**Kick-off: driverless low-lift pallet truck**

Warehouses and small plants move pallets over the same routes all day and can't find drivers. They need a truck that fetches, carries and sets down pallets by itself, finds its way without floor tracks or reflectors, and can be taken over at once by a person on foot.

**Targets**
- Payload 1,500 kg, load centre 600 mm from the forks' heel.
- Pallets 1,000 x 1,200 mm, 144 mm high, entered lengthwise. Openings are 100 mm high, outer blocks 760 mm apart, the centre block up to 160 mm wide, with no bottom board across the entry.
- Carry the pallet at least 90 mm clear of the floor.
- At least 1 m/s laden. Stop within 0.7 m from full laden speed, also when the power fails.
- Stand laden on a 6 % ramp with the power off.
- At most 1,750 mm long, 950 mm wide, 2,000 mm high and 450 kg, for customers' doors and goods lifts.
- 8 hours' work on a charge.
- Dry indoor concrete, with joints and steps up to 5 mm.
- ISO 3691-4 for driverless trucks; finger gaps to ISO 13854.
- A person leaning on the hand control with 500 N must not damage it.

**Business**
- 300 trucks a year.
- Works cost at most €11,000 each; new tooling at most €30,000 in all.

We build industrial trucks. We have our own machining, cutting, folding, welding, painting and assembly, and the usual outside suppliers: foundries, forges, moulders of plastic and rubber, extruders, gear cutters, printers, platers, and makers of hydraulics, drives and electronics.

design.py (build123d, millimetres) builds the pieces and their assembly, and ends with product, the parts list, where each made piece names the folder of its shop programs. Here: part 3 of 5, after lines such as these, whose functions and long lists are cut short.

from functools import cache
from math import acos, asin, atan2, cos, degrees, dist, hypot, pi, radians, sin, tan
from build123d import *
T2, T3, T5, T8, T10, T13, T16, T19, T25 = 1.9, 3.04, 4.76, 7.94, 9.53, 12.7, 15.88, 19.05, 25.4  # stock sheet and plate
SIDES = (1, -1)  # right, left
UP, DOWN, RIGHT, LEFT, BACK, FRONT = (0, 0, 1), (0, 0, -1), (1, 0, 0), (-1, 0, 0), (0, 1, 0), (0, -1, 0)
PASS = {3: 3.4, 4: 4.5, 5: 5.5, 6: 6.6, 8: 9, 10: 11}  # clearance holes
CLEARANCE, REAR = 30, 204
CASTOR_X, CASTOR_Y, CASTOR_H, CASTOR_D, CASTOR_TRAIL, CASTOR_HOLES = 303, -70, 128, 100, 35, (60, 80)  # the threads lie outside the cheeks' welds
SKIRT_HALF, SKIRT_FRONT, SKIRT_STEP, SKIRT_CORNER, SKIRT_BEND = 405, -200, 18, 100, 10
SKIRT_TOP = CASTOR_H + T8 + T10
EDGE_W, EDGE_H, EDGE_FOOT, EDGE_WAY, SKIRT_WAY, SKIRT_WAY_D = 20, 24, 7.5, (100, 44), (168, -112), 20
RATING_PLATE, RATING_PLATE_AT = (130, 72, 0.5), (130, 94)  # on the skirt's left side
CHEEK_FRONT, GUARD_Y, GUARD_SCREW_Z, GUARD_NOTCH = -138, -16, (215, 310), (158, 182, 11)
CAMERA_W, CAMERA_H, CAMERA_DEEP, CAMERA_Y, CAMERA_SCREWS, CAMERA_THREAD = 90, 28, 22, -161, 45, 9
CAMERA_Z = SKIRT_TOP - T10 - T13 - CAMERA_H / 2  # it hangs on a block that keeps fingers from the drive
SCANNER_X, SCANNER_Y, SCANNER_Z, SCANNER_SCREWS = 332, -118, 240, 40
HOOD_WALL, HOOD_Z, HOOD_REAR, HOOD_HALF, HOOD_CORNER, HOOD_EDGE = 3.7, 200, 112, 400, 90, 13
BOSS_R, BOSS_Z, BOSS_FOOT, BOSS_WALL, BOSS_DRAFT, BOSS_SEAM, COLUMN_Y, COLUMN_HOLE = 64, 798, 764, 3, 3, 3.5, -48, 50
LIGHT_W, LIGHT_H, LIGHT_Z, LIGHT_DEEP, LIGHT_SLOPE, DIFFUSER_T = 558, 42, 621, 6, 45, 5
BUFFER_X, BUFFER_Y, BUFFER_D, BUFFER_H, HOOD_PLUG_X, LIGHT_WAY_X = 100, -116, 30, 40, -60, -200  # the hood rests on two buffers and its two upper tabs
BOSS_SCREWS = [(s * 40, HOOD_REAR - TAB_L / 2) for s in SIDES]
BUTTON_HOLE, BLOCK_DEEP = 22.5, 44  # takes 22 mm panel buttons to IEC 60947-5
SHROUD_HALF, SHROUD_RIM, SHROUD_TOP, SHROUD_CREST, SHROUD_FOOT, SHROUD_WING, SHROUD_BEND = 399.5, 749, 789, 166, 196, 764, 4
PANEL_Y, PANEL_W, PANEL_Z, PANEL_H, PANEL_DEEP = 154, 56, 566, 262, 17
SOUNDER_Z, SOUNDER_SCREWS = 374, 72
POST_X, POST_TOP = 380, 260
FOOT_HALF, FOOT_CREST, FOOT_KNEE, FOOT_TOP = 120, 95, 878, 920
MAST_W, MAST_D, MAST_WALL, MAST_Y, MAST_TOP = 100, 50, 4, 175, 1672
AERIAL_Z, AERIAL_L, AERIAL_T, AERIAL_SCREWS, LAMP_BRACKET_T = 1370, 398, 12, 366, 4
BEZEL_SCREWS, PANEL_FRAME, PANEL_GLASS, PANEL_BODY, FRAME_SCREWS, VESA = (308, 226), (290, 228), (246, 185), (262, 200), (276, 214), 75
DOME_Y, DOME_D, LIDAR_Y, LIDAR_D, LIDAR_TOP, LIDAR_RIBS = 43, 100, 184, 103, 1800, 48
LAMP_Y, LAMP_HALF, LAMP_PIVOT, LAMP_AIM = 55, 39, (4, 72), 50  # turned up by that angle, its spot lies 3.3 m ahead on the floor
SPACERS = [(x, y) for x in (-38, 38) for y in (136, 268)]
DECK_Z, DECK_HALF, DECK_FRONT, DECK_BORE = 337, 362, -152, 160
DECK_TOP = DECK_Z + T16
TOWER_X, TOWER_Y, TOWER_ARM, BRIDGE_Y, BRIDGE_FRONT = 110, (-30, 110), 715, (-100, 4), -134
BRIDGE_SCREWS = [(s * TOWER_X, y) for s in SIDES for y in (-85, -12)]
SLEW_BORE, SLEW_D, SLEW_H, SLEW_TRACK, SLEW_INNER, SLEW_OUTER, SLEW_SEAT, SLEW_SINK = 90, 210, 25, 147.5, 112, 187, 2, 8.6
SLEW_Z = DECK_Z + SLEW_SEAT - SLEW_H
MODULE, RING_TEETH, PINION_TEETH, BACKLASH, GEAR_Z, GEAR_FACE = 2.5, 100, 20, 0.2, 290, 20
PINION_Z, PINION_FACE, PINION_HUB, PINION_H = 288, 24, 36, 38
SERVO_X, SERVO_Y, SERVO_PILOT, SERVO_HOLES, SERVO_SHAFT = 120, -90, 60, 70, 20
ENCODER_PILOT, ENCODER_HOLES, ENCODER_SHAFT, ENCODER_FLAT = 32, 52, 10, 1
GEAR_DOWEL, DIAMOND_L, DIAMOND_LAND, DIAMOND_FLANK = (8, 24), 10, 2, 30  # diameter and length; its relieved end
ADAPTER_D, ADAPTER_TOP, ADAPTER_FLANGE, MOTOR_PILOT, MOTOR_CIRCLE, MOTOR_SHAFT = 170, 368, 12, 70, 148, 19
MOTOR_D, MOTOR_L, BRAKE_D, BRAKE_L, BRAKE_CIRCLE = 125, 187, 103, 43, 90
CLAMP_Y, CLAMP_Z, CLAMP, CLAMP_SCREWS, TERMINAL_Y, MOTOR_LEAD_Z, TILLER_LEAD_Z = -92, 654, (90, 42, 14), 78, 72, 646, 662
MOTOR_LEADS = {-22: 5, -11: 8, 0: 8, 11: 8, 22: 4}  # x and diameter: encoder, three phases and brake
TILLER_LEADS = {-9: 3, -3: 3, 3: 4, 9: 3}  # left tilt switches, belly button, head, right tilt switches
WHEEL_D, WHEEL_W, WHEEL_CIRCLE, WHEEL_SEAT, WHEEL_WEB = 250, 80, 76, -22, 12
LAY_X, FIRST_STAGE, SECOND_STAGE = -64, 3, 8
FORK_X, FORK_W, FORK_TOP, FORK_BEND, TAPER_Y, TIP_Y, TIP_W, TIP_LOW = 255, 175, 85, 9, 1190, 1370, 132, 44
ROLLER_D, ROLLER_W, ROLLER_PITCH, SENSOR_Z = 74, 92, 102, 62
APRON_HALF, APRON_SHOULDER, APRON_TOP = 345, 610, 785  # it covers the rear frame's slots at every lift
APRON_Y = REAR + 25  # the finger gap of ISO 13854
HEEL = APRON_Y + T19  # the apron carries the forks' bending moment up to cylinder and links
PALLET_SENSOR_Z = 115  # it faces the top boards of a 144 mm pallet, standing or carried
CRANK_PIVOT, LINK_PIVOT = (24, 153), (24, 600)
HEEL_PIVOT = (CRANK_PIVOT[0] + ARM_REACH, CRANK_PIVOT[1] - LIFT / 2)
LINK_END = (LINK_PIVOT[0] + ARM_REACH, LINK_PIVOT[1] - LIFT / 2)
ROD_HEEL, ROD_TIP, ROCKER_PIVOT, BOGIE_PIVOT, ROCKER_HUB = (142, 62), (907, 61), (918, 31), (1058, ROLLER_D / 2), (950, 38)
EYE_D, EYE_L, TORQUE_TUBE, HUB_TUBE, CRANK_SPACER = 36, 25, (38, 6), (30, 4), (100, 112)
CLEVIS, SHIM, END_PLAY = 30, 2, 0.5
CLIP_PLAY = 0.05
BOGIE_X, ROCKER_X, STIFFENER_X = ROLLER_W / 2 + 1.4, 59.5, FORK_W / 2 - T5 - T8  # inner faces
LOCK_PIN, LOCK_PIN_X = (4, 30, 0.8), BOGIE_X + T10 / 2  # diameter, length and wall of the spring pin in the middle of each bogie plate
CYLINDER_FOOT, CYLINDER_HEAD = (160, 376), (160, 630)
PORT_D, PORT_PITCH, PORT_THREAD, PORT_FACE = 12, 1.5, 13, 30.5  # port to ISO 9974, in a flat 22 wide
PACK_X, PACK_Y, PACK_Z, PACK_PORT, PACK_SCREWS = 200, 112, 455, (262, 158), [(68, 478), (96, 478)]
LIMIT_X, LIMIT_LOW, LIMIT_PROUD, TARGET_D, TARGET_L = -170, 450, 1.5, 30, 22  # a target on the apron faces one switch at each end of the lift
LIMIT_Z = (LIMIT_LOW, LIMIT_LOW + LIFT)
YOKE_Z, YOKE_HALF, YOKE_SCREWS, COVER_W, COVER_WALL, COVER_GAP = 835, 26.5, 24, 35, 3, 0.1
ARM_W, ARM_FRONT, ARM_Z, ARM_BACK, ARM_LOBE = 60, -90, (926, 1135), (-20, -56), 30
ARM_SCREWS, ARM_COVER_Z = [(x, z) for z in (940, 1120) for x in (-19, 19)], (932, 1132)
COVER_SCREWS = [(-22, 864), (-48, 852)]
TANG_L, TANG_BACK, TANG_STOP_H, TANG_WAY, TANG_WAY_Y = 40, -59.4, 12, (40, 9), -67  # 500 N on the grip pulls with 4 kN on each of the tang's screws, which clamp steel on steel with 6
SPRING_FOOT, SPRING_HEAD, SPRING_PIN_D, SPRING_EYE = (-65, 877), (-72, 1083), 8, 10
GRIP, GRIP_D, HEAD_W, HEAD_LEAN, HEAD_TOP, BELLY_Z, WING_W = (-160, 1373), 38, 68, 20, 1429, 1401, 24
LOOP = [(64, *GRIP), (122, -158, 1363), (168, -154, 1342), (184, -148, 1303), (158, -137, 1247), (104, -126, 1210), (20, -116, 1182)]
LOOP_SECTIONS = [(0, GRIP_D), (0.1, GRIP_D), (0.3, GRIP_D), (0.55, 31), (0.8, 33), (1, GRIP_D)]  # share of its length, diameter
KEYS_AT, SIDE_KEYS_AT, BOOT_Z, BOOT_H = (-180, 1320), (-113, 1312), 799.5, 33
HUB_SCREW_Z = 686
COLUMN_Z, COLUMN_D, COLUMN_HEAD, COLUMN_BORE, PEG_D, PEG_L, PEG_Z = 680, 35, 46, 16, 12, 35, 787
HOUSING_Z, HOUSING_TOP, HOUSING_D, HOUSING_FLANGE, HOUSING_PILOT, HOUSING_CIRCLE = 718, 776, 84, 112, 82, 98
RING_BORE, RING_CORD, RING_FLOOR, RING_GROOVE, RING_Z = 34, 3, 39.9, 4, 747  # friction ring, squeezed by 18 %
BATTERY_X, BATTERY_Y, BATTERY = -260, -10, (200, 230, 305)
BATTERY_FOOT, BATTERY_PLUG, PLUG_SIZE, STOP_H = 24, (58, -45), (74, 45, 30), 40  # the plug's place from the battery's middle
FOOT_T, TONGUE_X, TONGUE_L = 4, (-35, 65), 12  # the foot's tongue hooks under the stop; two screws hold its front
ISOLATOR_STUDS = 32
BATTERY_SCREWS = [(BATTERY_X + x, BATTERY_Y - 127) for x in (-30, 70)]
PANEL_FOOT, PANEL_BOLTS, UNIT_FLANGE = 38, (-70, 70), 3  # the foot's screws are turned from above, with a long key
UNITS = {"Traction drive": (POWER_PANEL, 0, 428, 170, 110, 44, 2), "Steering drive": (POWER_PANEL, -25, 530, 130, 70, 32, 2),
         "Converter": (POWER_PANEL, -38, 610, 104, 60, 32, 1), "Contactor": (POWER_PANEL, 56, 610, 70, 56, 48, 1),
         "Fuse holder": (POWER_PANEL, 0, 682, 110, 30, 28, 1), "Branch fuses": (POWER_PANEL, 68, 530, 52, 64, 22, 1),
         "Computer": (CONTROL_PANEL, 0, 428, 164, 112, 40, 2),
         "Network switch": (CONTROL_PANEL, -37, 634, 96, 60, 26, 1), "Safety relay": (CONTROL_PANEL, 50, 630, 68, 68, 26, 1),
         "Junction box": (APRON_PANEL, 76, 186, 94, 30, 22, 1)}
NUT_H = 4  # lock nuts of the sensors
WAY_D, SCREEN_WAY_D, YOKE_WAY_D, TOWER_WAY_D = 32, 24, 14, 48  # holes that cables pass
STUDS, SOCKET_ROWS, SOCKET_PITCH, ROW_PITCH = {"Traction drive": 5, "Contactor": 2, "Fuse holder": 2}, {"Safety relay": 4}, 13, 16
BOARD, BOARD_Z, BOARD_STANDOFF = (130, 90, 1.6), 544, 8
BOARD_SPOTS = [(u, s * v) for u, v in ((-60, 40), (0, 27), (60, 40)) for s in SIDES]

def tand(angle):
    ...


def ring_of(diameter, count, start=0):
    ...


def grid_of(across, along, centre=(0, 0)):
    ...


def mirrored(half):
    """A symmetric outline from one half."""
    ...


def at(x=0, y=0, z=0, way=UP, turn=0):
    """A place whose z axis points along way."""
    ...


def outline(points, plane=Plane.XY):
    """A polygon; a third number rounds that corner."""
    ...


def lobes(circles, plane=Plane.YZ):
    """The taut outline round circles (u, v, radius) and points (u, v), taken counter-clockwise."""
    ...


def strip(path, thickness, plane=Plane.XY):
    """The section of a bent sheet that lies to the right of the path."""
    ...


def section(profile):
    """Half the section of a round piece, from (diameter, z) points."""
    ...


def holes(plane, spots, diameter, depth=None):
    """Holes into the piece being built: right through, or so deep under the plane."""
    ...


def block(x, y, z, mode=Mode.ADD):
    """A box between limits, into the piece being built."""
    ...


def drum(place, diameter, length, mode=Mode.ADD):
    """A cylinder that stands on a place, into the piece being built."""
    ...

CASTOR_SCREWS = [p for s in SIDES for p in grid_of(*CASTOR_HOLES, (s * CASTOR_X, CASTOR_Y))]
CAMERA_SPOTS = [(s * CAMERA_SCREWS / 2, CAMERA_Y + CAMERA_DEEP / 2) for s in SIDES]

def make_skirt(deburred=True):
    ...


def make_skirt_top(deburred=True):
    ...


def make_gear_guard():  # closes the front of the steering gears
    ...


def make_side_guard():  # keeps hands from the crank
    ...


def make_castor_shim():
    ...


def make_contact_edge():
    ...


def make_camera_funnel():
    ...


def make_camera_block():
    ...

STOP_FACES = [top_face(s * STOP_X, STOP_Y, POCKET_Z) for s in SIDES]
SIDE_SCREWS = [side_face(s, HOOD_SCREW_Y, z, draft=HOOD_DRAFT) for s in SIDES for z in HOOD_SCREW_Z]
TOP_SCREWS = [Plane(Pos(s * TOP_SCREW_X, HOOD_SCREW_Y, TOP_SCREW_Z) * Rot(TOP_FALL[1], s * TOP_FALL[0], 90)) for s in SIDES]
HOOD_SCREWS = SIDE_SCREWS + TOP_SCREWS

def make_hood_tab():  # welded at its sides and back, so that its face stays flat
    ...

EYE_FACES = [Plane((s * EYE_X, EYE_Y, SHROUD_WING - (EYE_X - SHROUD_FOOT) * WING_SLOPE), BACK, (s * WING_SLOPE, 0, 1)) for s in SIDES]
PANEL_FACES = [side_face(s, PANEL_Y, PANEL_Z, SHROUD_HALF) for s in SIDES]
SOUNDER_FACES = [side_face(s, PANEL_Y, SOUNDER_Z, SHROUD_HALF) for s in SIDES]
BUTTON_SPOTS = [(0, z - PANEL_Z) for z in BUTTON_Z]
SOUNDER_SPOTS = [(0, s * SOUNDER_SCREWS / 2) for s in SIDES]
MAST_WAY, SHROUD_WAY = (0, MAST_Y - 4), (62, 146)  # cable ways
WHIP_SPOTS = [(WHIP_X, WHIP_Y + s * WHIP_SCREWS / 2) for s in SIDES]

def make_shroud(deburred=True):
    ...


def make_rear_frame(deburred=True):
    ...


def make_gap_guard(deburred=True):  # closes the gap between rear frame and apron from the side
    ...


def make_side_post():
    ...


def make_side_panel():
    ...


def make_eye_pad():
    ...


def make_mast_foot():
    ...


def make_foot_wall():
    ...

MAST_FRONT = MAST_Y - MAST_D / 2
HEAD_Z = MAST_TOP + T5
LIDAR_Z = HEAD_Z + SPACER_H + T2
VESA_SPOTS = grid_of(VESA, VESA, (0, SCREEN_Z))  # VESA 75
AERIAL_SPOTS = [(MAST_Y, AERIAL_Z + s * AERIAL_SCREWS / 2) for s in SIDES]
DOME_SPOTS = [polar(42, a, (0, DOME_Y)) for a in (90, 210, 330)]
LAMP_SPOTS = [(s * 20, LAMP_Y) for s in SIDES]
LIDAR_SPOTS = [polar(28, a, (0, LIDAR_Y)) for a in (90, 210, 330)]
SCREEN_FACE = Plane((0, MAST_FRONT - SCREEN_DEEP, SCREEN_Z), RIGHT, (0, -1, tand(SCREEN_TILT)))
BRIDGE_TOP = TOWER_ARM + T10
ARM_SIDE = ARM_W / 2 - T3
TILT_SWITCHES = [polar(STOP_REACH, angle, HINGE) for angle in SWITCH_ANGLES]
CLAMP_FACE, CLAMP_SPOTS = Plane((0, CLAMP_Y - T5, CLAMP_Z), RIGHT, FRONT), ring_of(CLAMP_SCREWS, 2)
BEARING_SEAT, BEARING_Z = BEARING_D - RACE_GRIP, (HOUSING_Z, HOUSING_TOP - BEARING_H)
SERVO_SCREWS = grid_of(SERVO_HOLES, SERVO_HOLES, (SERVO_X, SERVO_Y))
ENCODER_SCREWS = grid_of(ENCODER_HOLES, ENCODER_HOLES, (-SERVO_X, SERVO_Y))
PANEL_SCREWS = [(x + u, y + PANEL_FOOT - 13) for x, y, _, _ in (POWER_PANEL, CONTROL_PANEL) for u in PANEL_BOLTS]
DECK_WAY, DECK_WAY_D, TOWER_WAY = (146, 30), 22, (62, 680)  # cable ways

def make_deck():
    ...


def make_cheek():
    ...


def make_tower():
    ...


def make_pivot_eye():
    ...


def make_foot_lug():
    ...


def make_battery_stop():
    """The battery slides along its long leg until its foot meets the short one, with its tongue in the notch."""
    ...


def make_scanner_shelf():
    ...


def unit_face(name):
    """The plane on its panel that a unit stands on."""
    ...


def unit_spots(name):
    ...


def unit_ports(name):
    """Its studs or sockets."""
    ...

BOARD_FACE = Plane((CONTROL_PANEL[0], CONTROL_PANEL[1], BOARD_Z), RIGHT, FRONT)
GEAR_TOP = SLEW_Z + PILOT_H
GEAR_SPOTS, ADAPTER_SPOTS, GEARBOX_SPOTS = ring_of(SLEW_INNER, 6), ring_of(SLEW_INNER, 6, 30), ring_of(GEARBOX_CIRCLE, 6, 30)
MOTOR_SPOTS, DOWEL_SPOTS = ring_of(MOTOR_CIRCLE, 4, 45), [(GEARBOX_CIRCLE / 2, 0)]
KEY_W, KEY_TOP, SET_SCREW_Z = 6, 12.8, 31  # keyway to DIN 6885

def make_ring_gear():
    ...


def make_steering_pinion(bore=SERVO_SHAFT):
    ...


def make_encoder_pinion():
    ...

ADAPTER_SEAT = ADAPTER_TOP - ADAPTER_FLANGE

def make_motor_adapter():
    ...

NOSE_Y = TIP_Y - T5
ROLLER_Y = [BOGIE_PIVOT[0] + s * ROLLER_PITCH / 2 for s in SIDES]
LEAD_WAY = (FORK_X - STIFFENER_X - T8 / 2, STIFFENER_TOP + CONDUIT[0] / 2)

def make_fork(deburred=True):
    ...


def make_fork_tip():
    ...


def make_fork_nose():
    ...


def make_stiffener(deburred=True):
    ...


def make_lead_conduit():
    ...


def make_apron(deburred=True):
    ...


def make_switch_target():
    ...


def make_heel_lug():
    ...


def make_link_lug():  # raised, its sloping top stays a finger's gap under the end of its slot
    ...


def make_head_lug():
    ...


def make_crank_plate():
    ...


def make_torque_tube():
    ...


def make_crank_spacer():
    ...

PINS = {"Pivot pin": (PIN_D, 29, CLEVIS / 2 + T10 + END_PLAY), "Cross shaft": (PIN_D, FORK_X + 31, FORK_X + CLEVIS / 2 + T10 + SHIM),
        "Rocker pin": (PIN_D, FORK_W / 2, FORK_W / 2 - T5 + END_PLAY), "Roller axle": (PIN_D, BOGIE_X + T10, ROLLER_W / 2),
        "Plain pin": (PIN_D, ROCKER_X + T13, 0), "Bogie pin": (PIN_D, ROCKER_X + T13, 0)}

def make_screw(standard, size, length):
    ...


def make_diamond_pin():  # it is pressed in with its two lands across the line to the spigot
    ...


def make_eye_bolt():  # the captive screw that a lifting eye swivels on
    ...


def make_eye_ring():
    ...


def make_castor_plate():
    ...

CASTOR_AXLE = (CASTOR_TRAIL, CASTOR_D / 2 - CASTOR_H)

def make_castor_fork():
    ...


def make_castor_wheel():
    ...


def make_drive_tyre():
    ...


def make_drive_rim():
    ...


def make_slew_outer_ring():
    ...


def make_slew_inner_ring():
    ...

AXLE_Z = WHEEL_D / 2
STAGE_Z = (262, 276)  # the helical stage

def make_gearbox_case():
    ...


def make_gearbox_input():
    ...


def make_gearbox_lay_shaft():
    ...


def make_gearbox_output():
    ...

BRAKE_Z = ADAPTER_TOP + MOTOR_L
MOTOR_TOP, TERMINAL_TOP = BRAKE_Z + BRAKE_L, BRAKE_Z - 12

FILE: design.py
def make_motor_stator():
    with BuildPart() as motor:
        drum(at(z=ADAPTER_TOP), ADAPTER_D, 12)
        drum(at(z=ADAPTER_TOP - 3), MOTOR_PILOT - 0.04, 3)
        with BuildSketch(Plane.XY.offset(ADAPTER_TOP)):
            Circle(MOTOR_D / 2 - 5)
            with PolarLocations(MOTOR_D / 2 - 4, 24):
                Rectangle(8, 5)
        extrude(amount=MOTOR_L)
        block((-28, 28), (50, TERMINAL_Y + 8), (TERMINAL_TOP - 58, TERMINAL_TOP))  # terminal box of winding, brake and encoder
        drum(at(z=ADAPTER_TOP + 30), 70.2, 130, Mode.SUBTRACT)
        holes(Plane.XY, [(0, 0)], MOTOR_SHAFT + 0.06)
        holes(Plane.XY, MOTOR_SPOTS, PASS[8])
    return motor.part


def make_motor_rotor():
    with BuildPart() as rotor:
        drum(at(z=STAGE_Z[0] + 5), MOTOR_SHAFT - 0.01, MOTOR_TOP - STAGE_Z[0] + 5)
        drum(at(z=ADAPTER_TOP + 30.1), 69, 129.8)
        block((0, 12), (-KEY_W / 2, KEY_W / 2), (STAGE_Z[0] + 7, GEAR_Z + 6))
    return rotor.part


def make_motor_brake():
    with BuildPart() as brake:
        revolve(section([(MOTOR_SHAFT + 1, 0), (BRAKE_D, 0), (BRAKE_D, 7), (BRAKE_CIRCLE, 7), (BRAKE_CIRCLE, 15), (BRAKE_D, 15), (BRAKE_D, BRAKE_L, 2), (MOTOR_SHAFT + 1, BRAKE_L)]))
        for x, y in ring_of(BRAKE_CIRCLE, 3, 90):
            drum(at(x, y, BRAKE_L), 8.5, 5)
    return brake.part


def make_motor_encoder():
    with BuildPart() as encoder:
        revolve(section([(MOTOR_SHAFT + 1, 0), (58, 0), (58, 24, 3), (0, 24), (0, 12), (MOTOR_SHAFT + 1, 12)]))
    return encoder.part


def make_servo_case():
    with BuildPart() as servo:
        with BuildSketch():
            RectangleRounded(SERVO_HOLES + 14, SERVO_HOLES + 14, 6)
        extrude(amount=10)
        drum(at(way=DOWN), SERVO_PILOT, 12)
        drum(at(), 78, 95)  # planetary stages
        with BuildSketch(Plane.XY.offset(95)) as motor:
            Rectangle(60, 60)
            chamfer(motor.vertices(), 8)
        extrude(amount=125)
        block((-12, 12), (-42, -30), (185, 210))  # socket
        drum(at(z=-12), SERVO_SHAFT + 0.06, 52, Mode.SUBTRACT)
        holes(Plane.XY, grid_of(SERVO_HOLES, SERVO_HOLES), PASS[6])
    return servo.part


def make_servo_shaft():
    with BuildPart() as shaft:
        drum(at(), SERVO_SHAFT - 0.01, DECK_TOP - PINION_Z + 39.9)
        block((0, KEY_TOP - 0.3), (-KEY_W / 2, KEY_W / 2), (2, PINION_H - 4))
    return shaft.part


def make_encoder_case():
    with BuildPart() as encoder:
        with BuildSketch():
            RectangleRounded(ENCODER_HOLES + 12, ENCODER_HOLES + 12, 5)
        extrude(amount=6)
        drum(at(way=DOWN), ENCODER_PILOT, 14)
        drum(at(), 58, 56)
        drum(at(z=56), 14, 12)  # M12 socket
        drum(at(z=-14), ENCODER_SHAFT + 0.06, 44, Mode.SUBTRACT)
        holes(Plane.XY, grid_of(ENCODER_HOLES, ENCODER_HOLES), PASS[5])
    return encoder.part


def make_encoder_shaft():
    with BuildPart() as shaft:
        drum(at(z=14), ENCODER_SHAFT - 0.01, DECK_TOP - PINION_Z + 15.9)
        block((-ENCODER_SHAFT, ENCODER_SHAFT), (ENCODER_SHAFT / 2 - ENCODER_FLAT, ENCODER_SHAFT), (SET_SCREW_Z - 3.5, PINION_H + 4), Mode.SUBTRACT)  # the pinion's set screw hangs on this flat's end
    return shaft.part


def make_power_pack():
    tower, top = TOWER_X + T13 / 2, PACK_Z + 45
    with BuildPart() as pack:
        block((tower, PACK_PORT[0] + 14), (PACK_Y - 57, PACK_Y + 60), (PACK_Z, top))  # manifold with pump, check and relief valve
        with Locations((PACK_X, PACK_Y, 0)):
            add(revolve(section([(0, DECK_TOP + 8), (112, DECK_TOP + 8, 12), (112, PACK_Z), (0, PACK_Z)]), mode=Mode.PRIVATE))  # tank
            add(revolve(section([(0, top), (112, top), (112, top + 150, 10), (0, top + 150)]), mode=Mode.PRIVATE))  # motor
        for s in SIDES:
            drum(at(PACK_X + s * 20, PACK_Y, top + 150), 10, 14)  # terminals
        drum(at(PACK_PORT[0] + 14, PACK_Y - 30, PACK_Z + 22, RIGHT), 32, 45)  # lowering solenoid
        drum(at(PACK_PORT[0], PACK_Y + 40, top), 24, 22)  # filler
        holes(Plane(at(*PACK_PORT, PACK_Z, DOWN)), [(0, 0)], PORT_D, 14)
        for y, z in PACK_SCREWS:
            holes(Plane(at(tower, y, z, LEFT)), [(0, 0)], 10, 20)
    return pack.part


# ---------------------------------------------------------------- bought electrics

def make_battery():
    width, depth, height = BATTERY
    with BuildPart() as battery:
        block((-width / 2, width / 2), (-depth / 2, depth / 2), (0, height))
        fillet(battery.edges().filter_by(Axis.Z), 10)
        toe = depth / 2 + BATTERY_FOOT
        block((-45, 85), (-toe, toe), (0, FOOT_T))
        block(TONGUE_X, (toe, toe + TONGUE_L), (0, FOOT_T))
        chamfer(battery.faces().sort_by(Axis.Y)[-1].edges().sort_by(Axis.Z)[-1], FOOT_T / 2)
        holes(Plane.XY, [(x - BATTERY_X, y - BATTERY_Y) for x, y in BATTERY_SCREWS], PASS[8])
        (x, y), (wide, long, high) = BATTERY_PLUG, PLUG_SIZE
        block((x - wide / 2, x + wide / 2), (y - long, y), (height, height + high))  # socket
        block((x - wide / 2 + 4, x + wide / 2 - 4), (y - 25, y), (height + 5, height + high - 4), Mode.SUBTRACT)
        extrude(strip(mirrored([(-55, height), (-55, height + 24, 10)]), 5, Plane.YZ), 10, both=True)  # handle
    return battery.part


def make_battery_plug():
    wide, long, high = PLUG_SIZE
    with BuildPart() as plug:
        block((-wide / 2, wide / 2), (0, long), (1, high))
        block((4.2 - wide / 2, wide / 2 - 4.2), (-24, 0), (5.2, high - 4.2))
        extrude(strip(mirrored([(-wide / 2, high), (-wide / 2, high + 22, 9)]), 5, Plane.XZ.offset(-long + 8)), 6, both=True)  # handle
    return plug.part


def make_unit(name):
    """A cased unit on a mounting flange, with its studs, fins or sockets."""
    width, height, depth = UNITS[name][3:6]
    with BuildPart() as unit:
        block((-width / 2, width / 2), (-height / 2, height / 2), (0, UNIT_FLANGE))
        with BuildSketch():
            RectangleRounded(width - 24, height, 4)
        extrude(amount=depth - 8)
        holes(Plane.XY, unit_spots(name), PASS[4])
        with BuildSketch(Plane.XY.offset(depth - 8)):
            with Locations(*unit_ports(name)):
                Circle(6) if name in STUDS else Rectangle(SOCKET_PITCH - 2, 12)
            if name not in STUDS | SOCKET_ROWS and height > 60:
                with Locations((0, -9)), GridLocations(8, 0, (width - 28) // 8, 1):
                    Rectangle(2.5, height - 26)
        extrude(amount=8)
    return unit.part


def make_button(head, rise):
    """The front of a 22 mm panel button: collar, head and threaded neck."""
    with BuildPart() as button:
        neck = [(22, 5), (head - 4, 5)] if head < 30 else [(24, 5), (24, rise - 12), (head, rise - 10)]
        revolve(section([(0, -14), (22, -14), (22, 0), (29, 0), (29, 5), *neck[head < 30:], (neck[-1][0], rise, 3), (0, rise)]))
    return button.part


def make_selector(key=False):
    with BuildPart() as selector:
        add(make_button(28, 12))
        with BuildSketch(Plane.YZ), Locations((0, 24 if key else 16)):
            RectangleRounded(24, 26 if key else 16, 6)
        extrude(amount=1.5 if key else 3.5, both=True)
    return selector.part


def make_contact_block():
    with BuildPart() as contacts:
        drum(at(way=DOWN), 29, 16)
        block((-15, 15), (-19, 19), (-16, -BLOCK_DEEP))
        holes(Plane.XY, [(0, 0)], 22, 15)
    return contacts.part


def make_isolator_switch():
    with BuildPart() as switch:
        block((-26, 26), (-27, 27), (0, -BLOCK_DEEP))
        holes(Plane.XY, [(0, 0)], 22, 15)
        for x, y in ring_of(ISOLATOR_STUDS, 2):
            drum(at(x, y, -BLOCK_DEEP, DOWN), 12, 10)
    return switch.part


def make_hood_socket():
    with BuildPart() as socket:
        revolve(section([(0, -15), (16, -15), (16, 0), (20, 0), (20, 4), (12, 4), (12, -5), (0, -5)]))
    return socket.part


HOOD_PLUG_L = 50


def make_hood_plug():
    with BuildPart() as plug:
        revolve(section([(0, -4), (12, -4), (12, 4), (20, 4), (20, 18), (19, 18), (19, HOOD_PLUG_L - 8), (11, HOOD_PLUG_L), (0, HOOD_PLUG_L)]))
    return plug.part


def make_lead_clamp():
    with BuildPart() as clamp:
        add(make_tile(*CLAMP, 4))
        holes(Plane.XY, CLAMP_SPOTS, PASS[4])
        for leads, z in ((MOTOR_LEADS, MOTOR_LEAD_Z), (TILLER_LEADS, TILLER_LEAD_Z)):
            for x, diameter in leads.items():
                holes(Plane.XY, [(x, z - CLAMP_Z)], diameter)
    return clamp.part


def make_stop_guard():
    with BuildPart() as guard:
        revolve(section([(BUTTON_HOLE, 0), (62, 0), (66, 6), (62, 28), (57, 28), (58, 2), (BUTTON_HOLE, 2)]))
        with BuildSketch(Plane.XZ):
            add(outline(mirrored([(24, 30), (15, 8, 9)])))
        extrude(amount=40, both=True, mode=Mode.SUBTRACT)
    return guard.part


def make_sounder():
    with BuildPart() as sounder:
        with BuildSketch():
            SlotOverall(SOUNDER_SCREWS + 12, 26, rotation=90)
        extrude(amount=-10)
        drum(at(way=DOWN), 50, 20)
        holes(Plane.XY, [(0, 0)], 42, 3)
        holes(Plane.XY, SOUNDER_SPOTS, 4)
    return sounder.part


def make_light_bar():
    with BuildPart() as bar:
        with BuildSketch():
            SlotOverall(LIGHT_W - 8, LIGHT_H - 8)
        extrude(amount=LIGHT_DEEP - DIFFUSER_T + 1)
    return bar.part


def make_barrel_sensor(diameter, length, tail=8):
    with BuildPart() as sensor:
        revolve(section([(0, 0), (diameter - 1, 0), (diameter, -0.5), (diameter, tail - length), (0.75 * diameter, tail - length), (0.75 * diameter, -length), (0, -length)]))
    return sensor.part


def make_lock_nut(diameter, flats, height=NUT_H):
    with BuildPart() as nut:
        with BuildSketch():
            RegularPolygon(flats / 2, 6, major_radius=False)
            Circle(diameter / 2, mode=Mode.SUBTRACT)
        extrude(amount=-height)
    return nut.part


def make_weld_nut():
    with BuildPart() as nut:
        block((-4.5, 4.5), (-4.5, 4.5), (0, 4.2))
        holes(Plane.XY, [(0, 0)], 5)
    return nut.part


def make_friction_ring():
    with BuildPart() as ring:
        Torus((RING_BORE + RING_CORD) / 2, RING_CORD / 2)
    return ring.part


def make_grommet(hole, panel):
    bore, lip = hole - 5, hole + 4
    with BuildPart() as grommet:
        revolve(section([(bore, -panel - 4), (hole - 1, -panel - 4), (hole + 1.6, -panel), (hole, -panel), (hole, 0), (lip, 0), (lip, 3, 1.5), (bore, 3, 1.5)]))
    return grommet.part


def make_depth_camera():
    with BuildPart() as camera:
        block((-CAMERA_W / 2, CAMERA_W / 2), (0, CAMERA_DEEP), (-CAMERA_H / 2, CAMERA_H / 2))
        fillet(camera.edges().filter_by(Axis.Y), 6)
        holes(Plane.XZ, [(x, 0) for x in (-30, -10, 10, 30)], 11, 2)  # lenses
        holes(Plane.XY.offset(CAMERA_H / 2), [(x, y - CAMERA_Y) for x, y in CAMERA_SPOTS], 4, CAMERA_THREAD)
    return camera.part


def make_scanner_body():
    with BuildPart() as body:
        revolve(section([(0, 0), (58, 0), (58, -46), (74, -46), (74, -60), (68, -64), (0, -64)]))
        holes(Plane.XY, ring_of(SCANNER_SCREWS, 2), 4, 8)
    return body.part


def make_scanner_window():
    with BuildPart() as window:
        revolve(section([(0, -64), (62, -64), (54, -85, 7), (0, -85)]))
    return window.part

def make_lidar_base():
    with BuildPart() as base:
        revolve(section([(0, 0), (LIDAR_D, 0), (LIDAR_D, 21, 1), (0, 21)]))
        with BuildSketch(Plane.XY.offset(3)), PolarLocations(LIDAR_D / 2, LIDAR_RIBS):
            Rectangle(3, 2.5)
        extrude(amount=13, mode=Mode.SUBTRACT)  # cooling ribs
        drum(at(0, -LIDAR_D / 2 + 3, 10, FRONT), 14, 17)  # plug
        holes(Plane(at(way=DOWN)), [(x, LIDAR_Y - y) for x, y in LIDAR_SPOTS], 4, 8)
    return base.part


def make_lidar_window():
    with BuildPart() as window:
        drum(at(z=21), LIDAR_D - 2, LIDAR_TOP - LIDAR_Z - 27)
    return window.part


def make_lidar_cap():
    with BuildPart() as cap:
        revolve(section([(0, -6), (LIDAR_D, -6), (LIDAR_D, 0, 3), (0, 0)]))
    return cap.part


def make_dome_body():
    with BuildPart() as body:
        revolve(section([(0, 0), (DOME_D, 0), (DOME_D, -16), (DOME_D - 2, -16), (DOME_D - 2, -60), (DOME_D, -60), (DOME_D, -68, 1), (0, -68)]))
        with BuildSketch(Plane.XY.offset(-16)), PolarLocations(DOME_D / 2 - 1.1, LIDAR_RIBS):
            Rectangle(2, 3.5)
        extrude(amount=-44)  # cooling ribs
        for x, y in ring_of(DOME_D - 6, 6):
            drum(at(x, y, -68, DOWN), 3.5, 1.5)  # the window's screws
        holes(Plane.XY, [(x, y - DOME_Y) for x, y in DOME_SPOTS], 4, 8)
    return body.part


def make_dome():
    with BuildPart() as dome:
        with Locations((0, 0, -57)):
            Sphere(46)
        split(bisect_by=Plane.XY.offset(-68), keep=Keep.BOTTOM)
    return dome.part


def make_spot_lamp():
    with BuildPart() as lamp:
        with Locations(Pos(0, 0, 70) * Rot(-12, 0, 0)):
            add(revolve(section([(0, -24), (56, -24), (70, -20), (70, -14), (66, -14), (62, 34, 22), (0, 34)]), mode=Mode.PRIVATE))
        drum(at(-LAMP_HALF, *LAMP_PIVOT, RIGHT), 14, 2 * LAMP_HALF)
        for s in SIDES:
            holes(Plane(at(s * LAMP_HALF, *LAMP_PIVOT, (s, 0, 0))), [(0, 0)], 5, 10)
    return lamp.part


def make_lamp_bracket():
    with BuildPart() as bracket:
        extrude(strip(mirrored([(LAMP_HALF + LAMP_BRACKET_T, 90), (LAMP_HALF + LAMP_BRACKET_T, 0, 7)]), LAMP_BRACKET_T, Plane.XZ), 40, both=True)
        extrude(lobes([(-26, 0), (16, 0), (*LAMP_PIVOT, 11), (-4, 40), (-26, 24)]), 50, both=True, mode=Mode.INTERSECT)
        holes(Plane.YZ, [LAMP_PIVOT], PASS[5])
        holes(Plane.XY.offset(LAMP_BRACKET_T), [(x, y - LAMP_Y) for x, y in LAMP_SPOTS], PASS[4], LAMP_BRACKET_T)
    return bracket.part


def make_touch_panel():
    with BuildPart() as panel:
        with BuildSketch():
            RectangleRounded(*PANEL_FRAME, 4)
        extrude(amount=6)
        chamfer(panel.faces().sort_by(Axis.Z)[-1].edges(), 1.5)
        with BuildSketch():
            RectangleRounded(*PANEL_BODY, 2)
        extrude(amount=-36)
        with BuildSketch(Plane.XY.offset(3)):
            Rectangle(PANEL_GLASS[0] + 3, PANEL_GLASS[1] + 3)  # the glass is bonded in, clear of its frame
        extrude(amount=3, mode=Mode.SUBTRACT)
        holes(Plane(at(way=DOWN)), grid_of(*FRAME_SCREWS), 3, 5)
    return panel.part


def make_tile(width, height, thickness, corner=0):
    """Glass, keys and the like; they lie on z = 0."""
    with BuildPart() as tile:
        with BuildSketch():
            RectangleRounded(width, height, corner) if corner else Rectangle(width, height)
        extrude(amount=thickness)
    return tile.part


def make_bar_aerial():
    with BuildPart() as aerial:
        with BuildSketch():
            RectangleRounded(36, AERIAL_L, 9)
        extrude(amount=AERIAL_T)
        fillet(aerial.faces().sort_by(Axis.Z)[-1].edges(), 5)
        holes(Plane.XY, [(0, z - AERIAL_Z) for _, z in AERIAL_SPOTS], PASS[4])
    return aerial.part


def make_whip_aerial():
    with BuildPart() as aerial:
        revolve(section([(0, -11), (10, -11), (10, 0), (22, 0), (22, 8), (19, 10), (19, 70), (13, 205, 4), (0, 205)]))
        for z in (40, 70):
            revolve(section([(17, z - 1.5), (20, z - 1.5), (20, z), (17, z)]), mode=Mode.SUBTRACT)  # seams of its knuckle
        for s in SIDES:
            drum(at(s * 8.5, 0, 54, (s, 0, 0)), 5, 1.5)  # the knuckle's rivet
    return aerial.part


# ---------------------------------------------------------------- bought parts of the tiller

KEY_FACE = Plane((0, *KEYS_AT), RIGHT, (0, -1, -tand(HEAD_LEAN)))


def face_y(z):
    return KEYS_AT[0] - (z - KEYS_AT[1]) * tand(HEAD_LEAN)


def make_tiller_head():
    with BuildPart() as head:
        profile = [(ARM_FRONT - 3, ARM_Z[1]), (ARM_BACK[1], ARM_Z[1]), (-72, 1215, 200), (-108, 1345, 200), (-112, HEAD_TOP, 40), (face_y(HEAD_TOP - 6), HEAD_TOP - 6, 30), (face_y(1175), 1175, 60)]
        extrude(outline(profile, Plane.YZ), HEAD_W / 2, both=True)
        fillet([e for e in head.edges().filter_by(Axis.X, reverse=True) if e.center().Z > ARM_Z[1] + 1], 7)
        with BuildLine() as path:
            Line((20, *GRIP), LOOP[0])
            Spline(*LOOP, tangents=(RIGHT, (-1, 0.1, -0.22)))
        rings = [Plane(path.wire() @ share, z_dir=path.wire() % share) * Face(Wire.make_circle(diameter / 2)) for share, diameter in LOOP_SECTIONS]
        loop = sweep(rings, path.wire(), multisection=True, mode=Mode.PRIVATE)
        add([loop, loop.mirror(Plane.YZ)])
        add(belly_room(), mode=Mode.SUBTRACT)
        holes(KEY_FACE, [(s * 19, -110) for s in SIDES], 9, 5)  # its own screws
        with BuildSketch(KEY_FACE), Locations((0, -129)):
            Rectangle(HEAD_W - 14, 1.2)
        extrude(amount=-1, mode=Mode.SUBTRACT)  # seam under its front cover
    return head.part


def make_head_tang():  # the end of the head's steel core
    with BuildPart() as tang:
        block((-ARM_SIDE + 0.2, ARM_SIDE - 0.2), (ARM_FRONT + T3, TANG_BACK), (ARM_Z[1] - TANG_L, ARM_Z[1]))
        chamfer(tang.edges().filter_by(Axis.Z).group_by(Axis.Y)[0], 2.5)
        holes(Plane.XZ.offset(-ARM_FRONT - T3), ARM_SCREWS[2:], 5, 12)
        with BuildSketch(Plane.XY.offset(ARM_Z[1])), Locations((0, TANG_WAY_Y)):
            SlotOverall(*TANG_WAY)
        extrude(amount=-TANG_L, mode=Mode.SUBTRACT)  # for the head's leads
    return tang.part


def belly_room():
    with BuildPart() as room:
        front = face_y(BELLY_Z) - 12
        extrude(lobes([(front, BELLY_Z), (-175, BELLY_Z), (-130, BELLY_Z + 12), (-105, BELLY_Z + 12), (-105, HEAD_TOP + 30), (front, HEAD_TOP + 30)]), HEAD_W / 2 - 3, both=True)
    return room.part


def make_belly_button():
    with BuildPart() as button:
        extrude(outline([(face_y(BELLY_Z) - 3, BELLY_Z - 7), (-112, BELLY_Z - 7), (-122, HEAD_TOP + 15, 30), (face_y(BELLY_Z) + 8, HEAD_TOP + 11, 30)], Plane.YZ), HEAD_W / 2 - 3, both=True)
        fillet(button.edges().filter_by(Axis.X, reverse=True).filter_by(lambda e: e.center().Z > BELLY_Z - 6), 5)
        add(belly_room(), mode=Mode.INTERSECT)
    return button.part


def make_throttle_wing():
    """Symmetric about its middle, so that one shape serves both sides."""
    with BuildPart() as wing:
        paddles = [(30, -8, 20), (20, 46, 14), (-46, 20, 5), (-26, 0, 14), (-24, -20, 12), (-27, -38, 3), (12, -32, 16)]
        extrude(outline(paddles, Plane.YZ), WING_W / 2, both=True)
        fillet(wing.edges().filter_by(Axis.X, reverse=True), 2.5)
        extrude(outline(mirrored([(WING_W / 2 + 1, -50), (WING_W / 2 + 1, 26, 30), (5, 42, 8)]), Plane.XZ), 60, both=True, mode=Mode.INTERSECT)  # arched top
        with Locations((0, -29, 68)):
            Sphere(45, mode=Mode.SUBTRACT)  # hollow for the thumb
        holes(Plane.YZ, [(0, 0)], GRIP_D + 0.2)
    return wing.part


def make_speed_keys():
    with BuildPart() as keys:
        add(make_tile(44, 30, 2, 14))
        holes(Plane.XY.offset(2), ring_of(20, 2), 12, 1)
    return keys.part


def make_boot():
    grip = 43.5  # its neck, which is stretched over the column
    ribs = [p for k in range(4) for p in ((80, 8 * k + 1), (95, 8 * k + 4.5, 1.2))]
    with BuildPart() as boot:
        revolve(section([(76, 0), (80, 0), *ribs, (80, BOOT_H), (grip, BOOT_H), (grip, BOOT_H - 8), (grip + 9, BOOT_H - 8), (grip + 9, BOOT_H - 3), (76, BOOT_H - 3)]))
    return boot.part


SPRING_L = dist(SPRING_FOOT, SPRING_HEAD)


def make_gas_spring_tube():
    with BuildPart() as tube:
        drum(at(z=SPRING_L - 125), 18, 115)
        extrude(lobes([(0, SPRING_L, 8), (-6, SPRING_L - 12), (6, SPRING_L - 12)]), SPRING_EYE / 2, both=True)
        holes(Plane.YZ, [(0, SPRING_L)], SPRING_PIN_D + 0.1)
        drum(at(z=SPRING_L - 125), 8.1, 100, Mode.SUBTRACT)
    return tube.part


def make_gas_spring_rod():
    with BuildPart() as rod:
        drum(at(z=5), 8, SPRING_L - 80)
        drum(at(-SPRING_EYE / 2, 0, 0, RIGHT), 16, SPRING_EYE)
        holes(Plane.YZ, [(0, 0)], SPRING_PIN_D + 0.1)
    return rod.part


def make_column_encoder_hub():
    with BuildPart() as hub:
        revolve(section([(COLUMN_D + 0.02, -4.8), (48, -4.8), (48, 4.8), (42, 4.8), (42, 28), (COLUMN_D + 0.02, 28)]))
        holes(Plane(at(0, 24, 0, BACK)), [(0, 0)], 4, 10)
    return hub.part


def make_column_encoder():
    with BuildPart() as encoder:
        with BuildSketch():
            SlotOverall(HOUSING_CIRCLE + 14, 20)
        extrude(amount=-3)
        drum(at(way=DOWN), 76, 24)
        holes(Plane.XY, [(0, 0)], 42.1)
        holes(Plane.XY, ring_of(HOUSING_CIRCLE, 2), PASS[4])
    return encoder.part


# ---------------------------------------------------------------- where the pieces sit; pairs run right, then left

def on(plane, spots, lift=0):
    return [plane.location * Pos(u, v, lift) for u, v in spots]


def level(spots, z, way=UP):
    return [at(x, y, z, way) for x, y in spots]


def pair(x, y=0, z=0):
    return [Pos(s * x, y, z) for s in SIDES]


def astride(middle, offset, y=0, z=0):
    """Two places on each side of the truck, either side of a middle."""
    return [Pos(s * (middle + t * offset), y, z) for s in SIDES for t in SIDES]


def across(x, pivot):
    return at(x, *pivot, RIGHT)


def both_ends(places, half):
    """At both ends of each pin, looking outward."""
    return [p * Rot(0, turn, 0) * Pos(0, 0, half) for p in places for turn in (0, 180)]


def meshed(x, y):
    """A pinion on the ring gear, turned into mesh."""
    angle = degrees(atan2(y, x))
    return Pos(x, y, PINION_Z) * Rot(0, 0, angle * (1 + RING_TEETH / PINION_TEETH) + 180 + 180 / PINION_TEETH)


HOME = Location()
CRANK_PINS, ROD_PINS = ([across(s * FORK_X, pivot) for s in SIDES] for pivot in (CRANK_PIVOT, ROD_HEEL))
LINK_PINS, LINK_END_PINS = ([across(s * TOWER_X, pivot) for s in SIDES] for pivot in (LINK_PIVOT, LINK_END))
PIVOTS = [*CRANK_PINS, *ROD_PINS, *LINK_PINS, *LINK_END_PINS, across(0, CYLINDER_FOOT), across(0, CYLINDER_HEAD)]
CROSS_SHAFT = across(0, HEEL_PIVOT)
ROCKER_PINS, KNUCKLES, BOGIE_PINS = ([across(s * FORK_X, pivot) for s in SIDES] for pivot in (ROCKER_PIVOT, ROD_TIP, BOGIE_PIVOT))
ROLLERS = [across(s * FORK_X, (y, BOGIE_PIVOT[1])) for s in SIDES for y in ROLLER_Y]
CIRCLIPS = [p for name, places in (("Pivot pin", PIVOTS), ("Cross shaft", [CROSS_SHAFT]), ("Rocker pin", ROCKER_PINS), ("Roller axle", ROLLERS))
            for p in both_ends(places, PINS[name][2] + CLIP_PLAY)]
SHIMS = [*both_ends([CRANK_PINS[0], across(FORK_X, HEEL_PIVOT)], CLEVIS / 2 - SHIM), *both_ends([CROSS_SHAFT], PINS["Cross shaft"][2] - SHIM),
         *both_ends(LINK_PINS + LINK_END_PINS, CLEVIS / 2 - SHIM), *both_ends(BOGIE_PINS + KNUCKLES, ROCKER_X - SHIM), *both_ends(ROCKER_PINS, ROCKER_X + T13)]
BOGIE_PLATES = astride(FORK_X, LOCK_PIN_X, *BOGIE_PIVOT)
CYLINDER = Pos(0, *CYLINDER_FOOT)
AXLE = across(0, (0, AXLE_Z))
PINIONS = [meshed(s * SERVO_X, SERVO_Y) for s in SIDES]
CASTORS = pair(CASTOR_X, CASTOR_Y, CASTOR_H)
CASTOR_WHEELS = [p * across(0, CASTOR_AXLE) for p in CASTORS]
SCANNERS = [Pos(s * SCANNER_X, SCANNER_Y, SCANNER_Z) * Rot(0, 0, 90 - 90 * s) for s in SIDES]
PHOTO_SENSORS = [*[at(s * FORK_X, TIP_Y, SENSOR_Z, BACK) for s in SIDES], at(0, HEEL, PALLET_SENSOR_Z, BACK)]
LIFT_SWITCHES = [at(LIMIT_X, REAR + LIMIT_PROUD, z, BACK) for z in LIMIT_Z]
COLUMN = Pos(0, COLUMN_Y, 0)
COLUMN_BEARINGS = [COLUMN * Pos(0, 0, z) for z in BEARING_Z]
TILT_SENSORS = [at(s * (YOKE_HALF - 0.2), *spot, (s, 0, 0)) for s in SIDES for spot in TILT_SWITCHES]
HOOD_SOCKET = at(HOOD_PLUG_X, BUFFER_Y, TOWER_ARM, DOWN)
BATTERY_SOCKET = Pos(BATTERY_X + BATTERY_PLUG[0], BATTERY_Y + BATTERY_PLUG[1], DECK_TOP + BATTERY[2])
SPRING = Pos(0, *SPRING_FOOT) * Rot(degrees(atan2(SPRING_FOOT[0] - SPRING_HEAD[0], SPRING_HEAD[1] - SPRING_FOOT[1])), 0, 0)
RIGHT_BUTTONS, LEFT_BUTTONS = (on(face, BUTTON_SPOTS, T2 - T3 - PANEL_DEEP) for face in PANEL_FACES)
STOPS = [face.location * Pos(0, 0, 2) for face in STOP_FACES]
HOOD_TABS = [*[face.offset(-HOOD_WALL).location for face in SIDE_SCREWS], *[face.offset(-HOOD_WALL - 0.1).location for face in TOP_SCREWS],
             *[at(*p, BOSS_Z - BOSS_WALL, turn=90) for p in BOSS_SCREWS]]
BEZEL_FACE = SCREEN_FACE.offset(T2)
LAMP = Pos(0, LAMP_Y, HEAD_Z)
AERIAL_FACE = Plane(at(MAST_W / 2, MAST_Y, AERIAL_Z, RIGHT))

# Each set of screws: standard, size, length, places; those in metal go in with medium threadlocker
SCREWS = {
    "Castor screw": ("ISO4762", 8, 20, level(CASTOR_SCREWS, CASTOR_H - 3, DOWN)),
    "Guard screw": ("ISO7380", 5, 10, [at(s * FORK_X, CHEEK_FRONT - T2, z, FRONT) for s in SIDES for z in GUARD_SCREW_Z]),
    "Slewing screw": ("ISO4762", 8, 25, level(ring_of(SLEW_OUTER, 12), SLEW_Z + SLEW_SINK, DOWN)),
    "Gear screw": ("ISO4762", 8, 30, level(GEAR_SPOTS, GEAR_Z + SLEW_SINK, DOWN)),
    "Gearbox screw": ("ISO4762", 8, 40, level(GEARBOX_SPOTS, GEAR_TOP)),
    "Adapter screw": ("ISO4762", 8, 30, level(ADAPTER_SPOTS, ADAPTER_SEAT)),
    "Motor screw": ("ISO4762", 8, 25, level(MOTOR_SPOTS, ADAPTER_TOP + 12)),
    "Wheel screw": ("ISO4762", 10, 25, on(Plane(AXLE), ring_of(WHEEL_CIRCLE, 5), WHEEL_SEAT + WHEEL_WEB)),
    "Servo screw": ("ISO4762", 6, 20, level(SERVO_SCREWS, DECK_TOP + 10)),
    "Encoder screw": ("ISO4762", 5, 16, level(ENCODER_SCREWS, DECK_TOP + 6)),
    "Pinion set screw": ("ISO4026", 6, 8, [p * at(0, tip + 8, SET_SCREW_Z, BACK) for p, tip in zip(PINIONS, (SERVO_SHAFT / 2, ENCODER_SHAFT / 2 - ENCODER_FLAT))]),
    "Pack screw": ("ISO4762", 10, 30, [at(TOWER_X - T13 / 2, y, z, LEFT) for y, z in PACK_SCREWS]),
    "Battery screw": ("ISO4762", 8, 16, level(BATTERY_SCREWS, DECK_TOP + FOOT_T)),
    "Panel screw": ("ISO4762", 8, 16, level(PANEL_SCREWS, DECK_TOP + T5)),
    "Unit screw": ("ISO4762", 4, 8, [p for name in UNITS for p in on(unit_face(name), unit_spots(name), UNIT_FLANGE)]),
    "Board screw": ("ISO4762", 3, 6, on(BOARD_FACE, BOARD_SPOTS, BOARD_STANDOFF + BOARD[2])),
    "Camera screw": ("ISO7380", 4, 30, level(CAMERA_SPOTS, SKIRT_TOP)),
    "Scanner screw": ("ISO4762", 4, 10, [p for place in SCANNERS for p in on(Plane(place), ring_of(SCANNER_SCREWS, 2), T5)]),
    "Sounder screw": ("ISO7380", 4, 12, [p for face in SOUNDER_FACES for p in on(face, SOUNDER_SPOTS)]),
    "Hood screw": ("ISO7380", 5, 10, [face.location for face in HOOD_SCREWS]),
    "Column cover screw": ("ISO7380", 5, 10, level(BOSS_SCREWS, BOSS_Z)),
    "Aerial screw": ("ISO7380", 4, 16, [at(MAST_W / 2 + AERIAL_T, y, z, RIGHT) for y, z in AERIAL_SPOTS]),
    "Screen screw": ("ISO7380", 4, 8, [at(x, MAST_FRONT - T3, z, FRONT) for x, z in VESA_SPOTS]),
    "Frame screw": ("ISO7380", 3, 6, [p * Rot(180, 0, 0) for p in on(SCREEN_FACE, grid_of(*FRAME_SCREWS))]),
    "Bezel screw": ("ISO7380", 4, 8, on(BEZEL_FACE, grid_of(*BEZEL_SCREWS))),
    "Spacer screw": ("ISO4762", 5, 12, level(SPACERS, MAST_TOP, DOWN)),
    "Cover screw": ("ISO7380", 5, 10, level(SPACERS, LIDAR_Z)),
    "Lidar screw": ("ISO7380", 4, 8, level(LIDAR_SPOTS, LIDAR_Z - T2, DOWN)),
    "Dome screw": ("ISO7380", 4, 10, level(DOME_SPOTS, HEAD_Z)),
    "Lamp screw": ("ISO7380", 4, 8, level(LAMP_SPOTS, HEAD_Z + LAMP_BRACKET_T)),
    "Lamp pivot screw": ("ISO7380", 5, 12, [LAMP * at(s * (LAMP_HALF + LAMP_BRACKET_T), *LAMP_PIVOT, (s, 0, 0)) for s in SIDES]),
    "Aerial plate screw": ("ISO7380", 4, 8, level(WHIP_SPOTS, FOOT_TOP + T2)),
    "Clamp screw": ("ISO4762", 4, 20, on(CLAMP_FACE, CLAMP_SPOTS, CLAMP[2])),
    "Bridge screw": ("ISO4762", 6, 20, level(BRIDGE_SCREWS, BRIDGE_TOP)),
    "Housing screw": ("ISO4762", 6, 16, on(Plane(COLUMN), ring_of(HOUSING_CIRCLE, 4, 45), BRIDGE_TOP + 8)),
    "Column encoder screw": ("ISO4762", 4, 10, [COLUMN * p for p in level(ring_of(HOUSING_CIRCLE, 2), TOWER_ARM - 3, DOWN)]),
    "Hub screw": ("ISO4026", 4, 6, [at(0, COLUMN_Y + COLUMN_D / 2 + 6, HUB_SCREW_Z, BACK)]),
    "Yoke screw": ("ISO4762", 6, 20, on(Plane(COLUMN), grid_of(YOKE_SCREWS, YOKE_SCREWS), YOKE_Z + T8)),
    "Yoke cover screw": ("ISO7380", 4, 16, [at(s * COVER_W, y, z, (s, 0, 0)) for s in SIDES for y, z in COVER_SCREWS]),
    "Arm screw": ("ISO7380", 5, 12, [at(x, ARM_FRONT - T3, z, FRONT) for x, z in ARM_SCREWS[:2]]),
    "Head screw": ("ISO7380", 5, 16, [at(x, ARM_FRONT - T3, z, FRONT) for x, z in ARM_SCREWS[2:]]),
}


def copies(piece, places):
    return [place * piece for place in places]


def screws(name):
    return copies(make_screw(*SCREWS[name][:3]), SCREWS[name][3])


if __name__ == "__main__":
    assembly = Compound(children=[
        HOME * make_skirt_top(),  # Skirt top-1
        HOME * make_skirt(),  # Skirt-1
        Pos(*SKIRT_WAY, SKIRT_TOP) * make_grommet(SKIRT_WAY_D, T10),  # Skirt grommet-1
        HOME * make_gear_guard(),  # Gear guard-1
        *screws("Guard screw"),  # Guard screw
        *copies(make_side_guard(), [Pos(0, 0, (SKIRT_TOP + DECK_Z) / 2) * Rot(0, turn, 0) for turn in (0, 180)]),  # Side guard
        *copies(make_cheek(), pair(FORK_X)),  # Cheek
        HOME * make_deck(),  # Deck-1
        Pos(*DECK_WAY, DECK_TOP) * make_grommet(DECK_WAY_D, T16),  # Deck grommet-1
        *copies(make_tower(), pair(TOWER_X)),  # Tower
        *copies(make_grommet(TOWER_WAY_D, T13), [at(s * (TOWER_X + T13 / 2), *TOWER_WAY, (s, 0, 0)) for s in SIDES]),  # Tower grommet
        HOME * make_battery_stop(),  # Battery stop-1
        *copies(make_pivot_eye(), [*CRANK_PINS, *LINK_PINS, *LINK_END_PINS, PIVOTS[8]]),  # Pivot eye
        *copies(make_foot_lug(), pair((CLEVIS + T10) / 2)),  # Foot lug
        *copies(make_scanner_shelf(), SCANNERS),  # Scanner shelf
        HOME * make_rear_frame(),  # Rear frame-1
        *copies(make_gap_guard(), pair(APRON_HALF + 4 + T3 / 2)),  # Gap guard
        *copies(make_side_post(), pair(POST_X - T5 / 2)),  # Side post
        HOME * make_shroud(),  # Shroud-1
        *copies(make_side_panel(), [face.offset(-T3).location for face in PANEL_FACES]),  # Side panel
        *copies(make_hood_tab(), HOOD_TABS),  # Hood tab
        *copies(make_eye_pad(), [face.offset(-T3).location for face in EYE_FACES]),  # Eye pad
        *copies(make_eye_bolt(), [face.location for face in EYE_FACES]),  # Eye bolt
        *copies(make_eye_ring(), [face.location * Rot(0, 0, turn) for face, turn in zip(EYE_FACES, (-55, 0))]),  # Eye ring
        at(*SHROUD_WAY, SHROUD_TOP - T3, DOWN) * make_grommet(WAY_D, T3),  # Shroud grommet-1
        HOME * make_mast_foot(),  # Mast foot-1
        *copies(make_foot_wall(), [Pos(0, HOOD_REAR + T3, 0), Pos(0, REAR, 0)]),  # Foot wall
        HOME * make_contact_edge(),  # Contact edge-1
        at(-SKIRT_HALF, *RATING_PLATE_AT, LEFT) * make_tile(*RATING_PLATE, 3),  # Rating plate-1
        HOME * make_camera_funnel(),  # Camera funnel-1
        Pos(0, CAMERA_Y, CAMERA_Z) * make_depth_camera(),  # Depth camera-1
        HOME * make_camera_block(),  # Camera block-1
        *screws("Camera screw"),  # Camera screw
        *copies(make_scanner_body(), SCANNERS),  # Scanner body
        *copies(make_scanner_window(), SCANNERS),  # Scanner window
        *screws("Scanner screw"),  # Scanner screw
        *copies(make_castor_shim(), CASTORS),  # Castor shim
        *copies(make_castor_plate(), CASTORS),  # Castor plate
        *copies(make_castor_fork(), CASTORS),  # Castor fork
        *copies(make_castor_wheel(), CASTOR_WHEELS),  # Castor wheel
        *screws("Castor screw"),  # Castor screw

        Pos(0, 0, SLEW_Z) * make_slew_outer_ring(),  # Slewing outer ring-1
        Pos(0, 0, SLEW_Z) * make_slew_inner_ring(),  # Slewing inner ring-1
        *screws("Slewing screw"),  # Slewing screw
        HOME * make_ring_gear(),  # Ring gear-1
        *screws("Gear screw"),  # Gear screw
        Pos(*DOWEL_SPOTS[0], GEAR_Z - DIAMOND_L) * make_diamond_pin(),  # Gear dowel-1
        HOME * make_gearbox_case(),  # Gearbox case-1
        HOME * make_gearbox_input(),  # Gearbox input-1
        Pos(LAY_X, 0, 0) * make_gearbox_lay_shaft(),  # Gearbox lay shaft-1
        AXLE * make_gearbox_output(),  # Gearbox output-1
        *screws("Gearbox screw"),  # Gearbox screw
        AXLE * make_drive_rim(),  # Drive rim-1
        AXLE * make_drive_tyre(),  # Drive tyre-1
        *screws("Wheel screw"),  # Wheel screw
        HOME * make_motor_adapter(),  # Motor adapter-1
        *screws("Adapter screw"),  # Adapter screw
        HOME * make_motor_stator(),  # Motor stator-1
        HOME * make_motor_rotor(),  # Motor rotor-1
        Pos(0, 0, BRAKE_Z) * make_motor_brake(),  # Motor brake-1
        Pos(0, 0, MOTOR_TOP) * make_motor_encoder(),  # Motor encoder-1
        *screws("Motor screw"),  # Motor screw
        Pos(SERVO_X, SERVO_Y, DECK_TOP) * make_servo_case(),  # Steering servo-1
        PINIONS[0] * make_servo_shaft(),  # Servo shaft-1
        PINIONS[0] * make_steering_pinion(),  # Steering pinion-1
        *screws("Servo screw"),  # Servo screw

        Pos(-SERVO_X, SERVO_Y, DECK_TOP) * make_encoder_case(),  # Steering encoder-1
        PINIONS[1] * make_encoder_shaft(),  # Encoder shaft-1
        PINIONS[1] * make_encoder_pinion(),  # Encoder pinion-1
        *screws("Encoder screw"),  # Encoder screw
        *screws("Pinion set screw"),  # Pinion set screw

        HOME * make_apron(),  # Apron-1
        *copies(make_fork(), pair(FORK_X)),  # Fork
        *copies(make_fork_tip(), pair(FORK_X)),  # Fork tip
        *copies(make_fork_nose(), pair(FORK_X, NOSE_Y)),  # Fork nose
        *copies(make_stiffener(), astride(FORK_X, STIFFENER_X + T8 / 2)),  # Stiffener
        *copies(make_lead_conduit(), [at(s * LEAD_WAY[0], APRON_Y, LEAD_WAY[1], BACK) for s in SIDES]),  # Lead conduit
        *copies(make_heel_lug(), pair(FORK_X)),  # Heel lug
        *copies(make_link_lug(), pair(TOWER_X)),  # Link lug
        *copies(make_head_lug(), pair((CLEVIS + T10) / 2)),  # Head lug
        at(LIMIT_X, APRON_Y, LIMIT_LOW, FRONT) * make_switch_target(),  # Switch target-1
        *copies(make_barrel_sensor(18, 50), PHOTO_SENSORS),  # Photo sensor
        *copies(make_lock_nut(18, 24), [p * Pos(0, 0, -wall) for p, wall in zip(PHOTO_SENSORS, (T5, T5, T19))]),  # Sensor nut
        *copies(make_barrel_sensor(12, 40), LIFT_SWITCHES),  # Lift switch
        *copies(make_lock_nut(12, 17), [p * Pos(0, 0, -T10 - LIMIT_PROUD) for p in LIFT_SWITCHES]),  # Switch nut
        CROSS_SHAFT * make_torque_tube(),  # Torque tube-1
        *copies(make_crank_plate(), astride(FORK_X, (CLEVIS + T10) / 2)),  # Crank plate
        *copies(make_crank_spacer(), [across(s * FORK_X, CRANK_SPACER) for s in SIDES]),  # Crank spacer
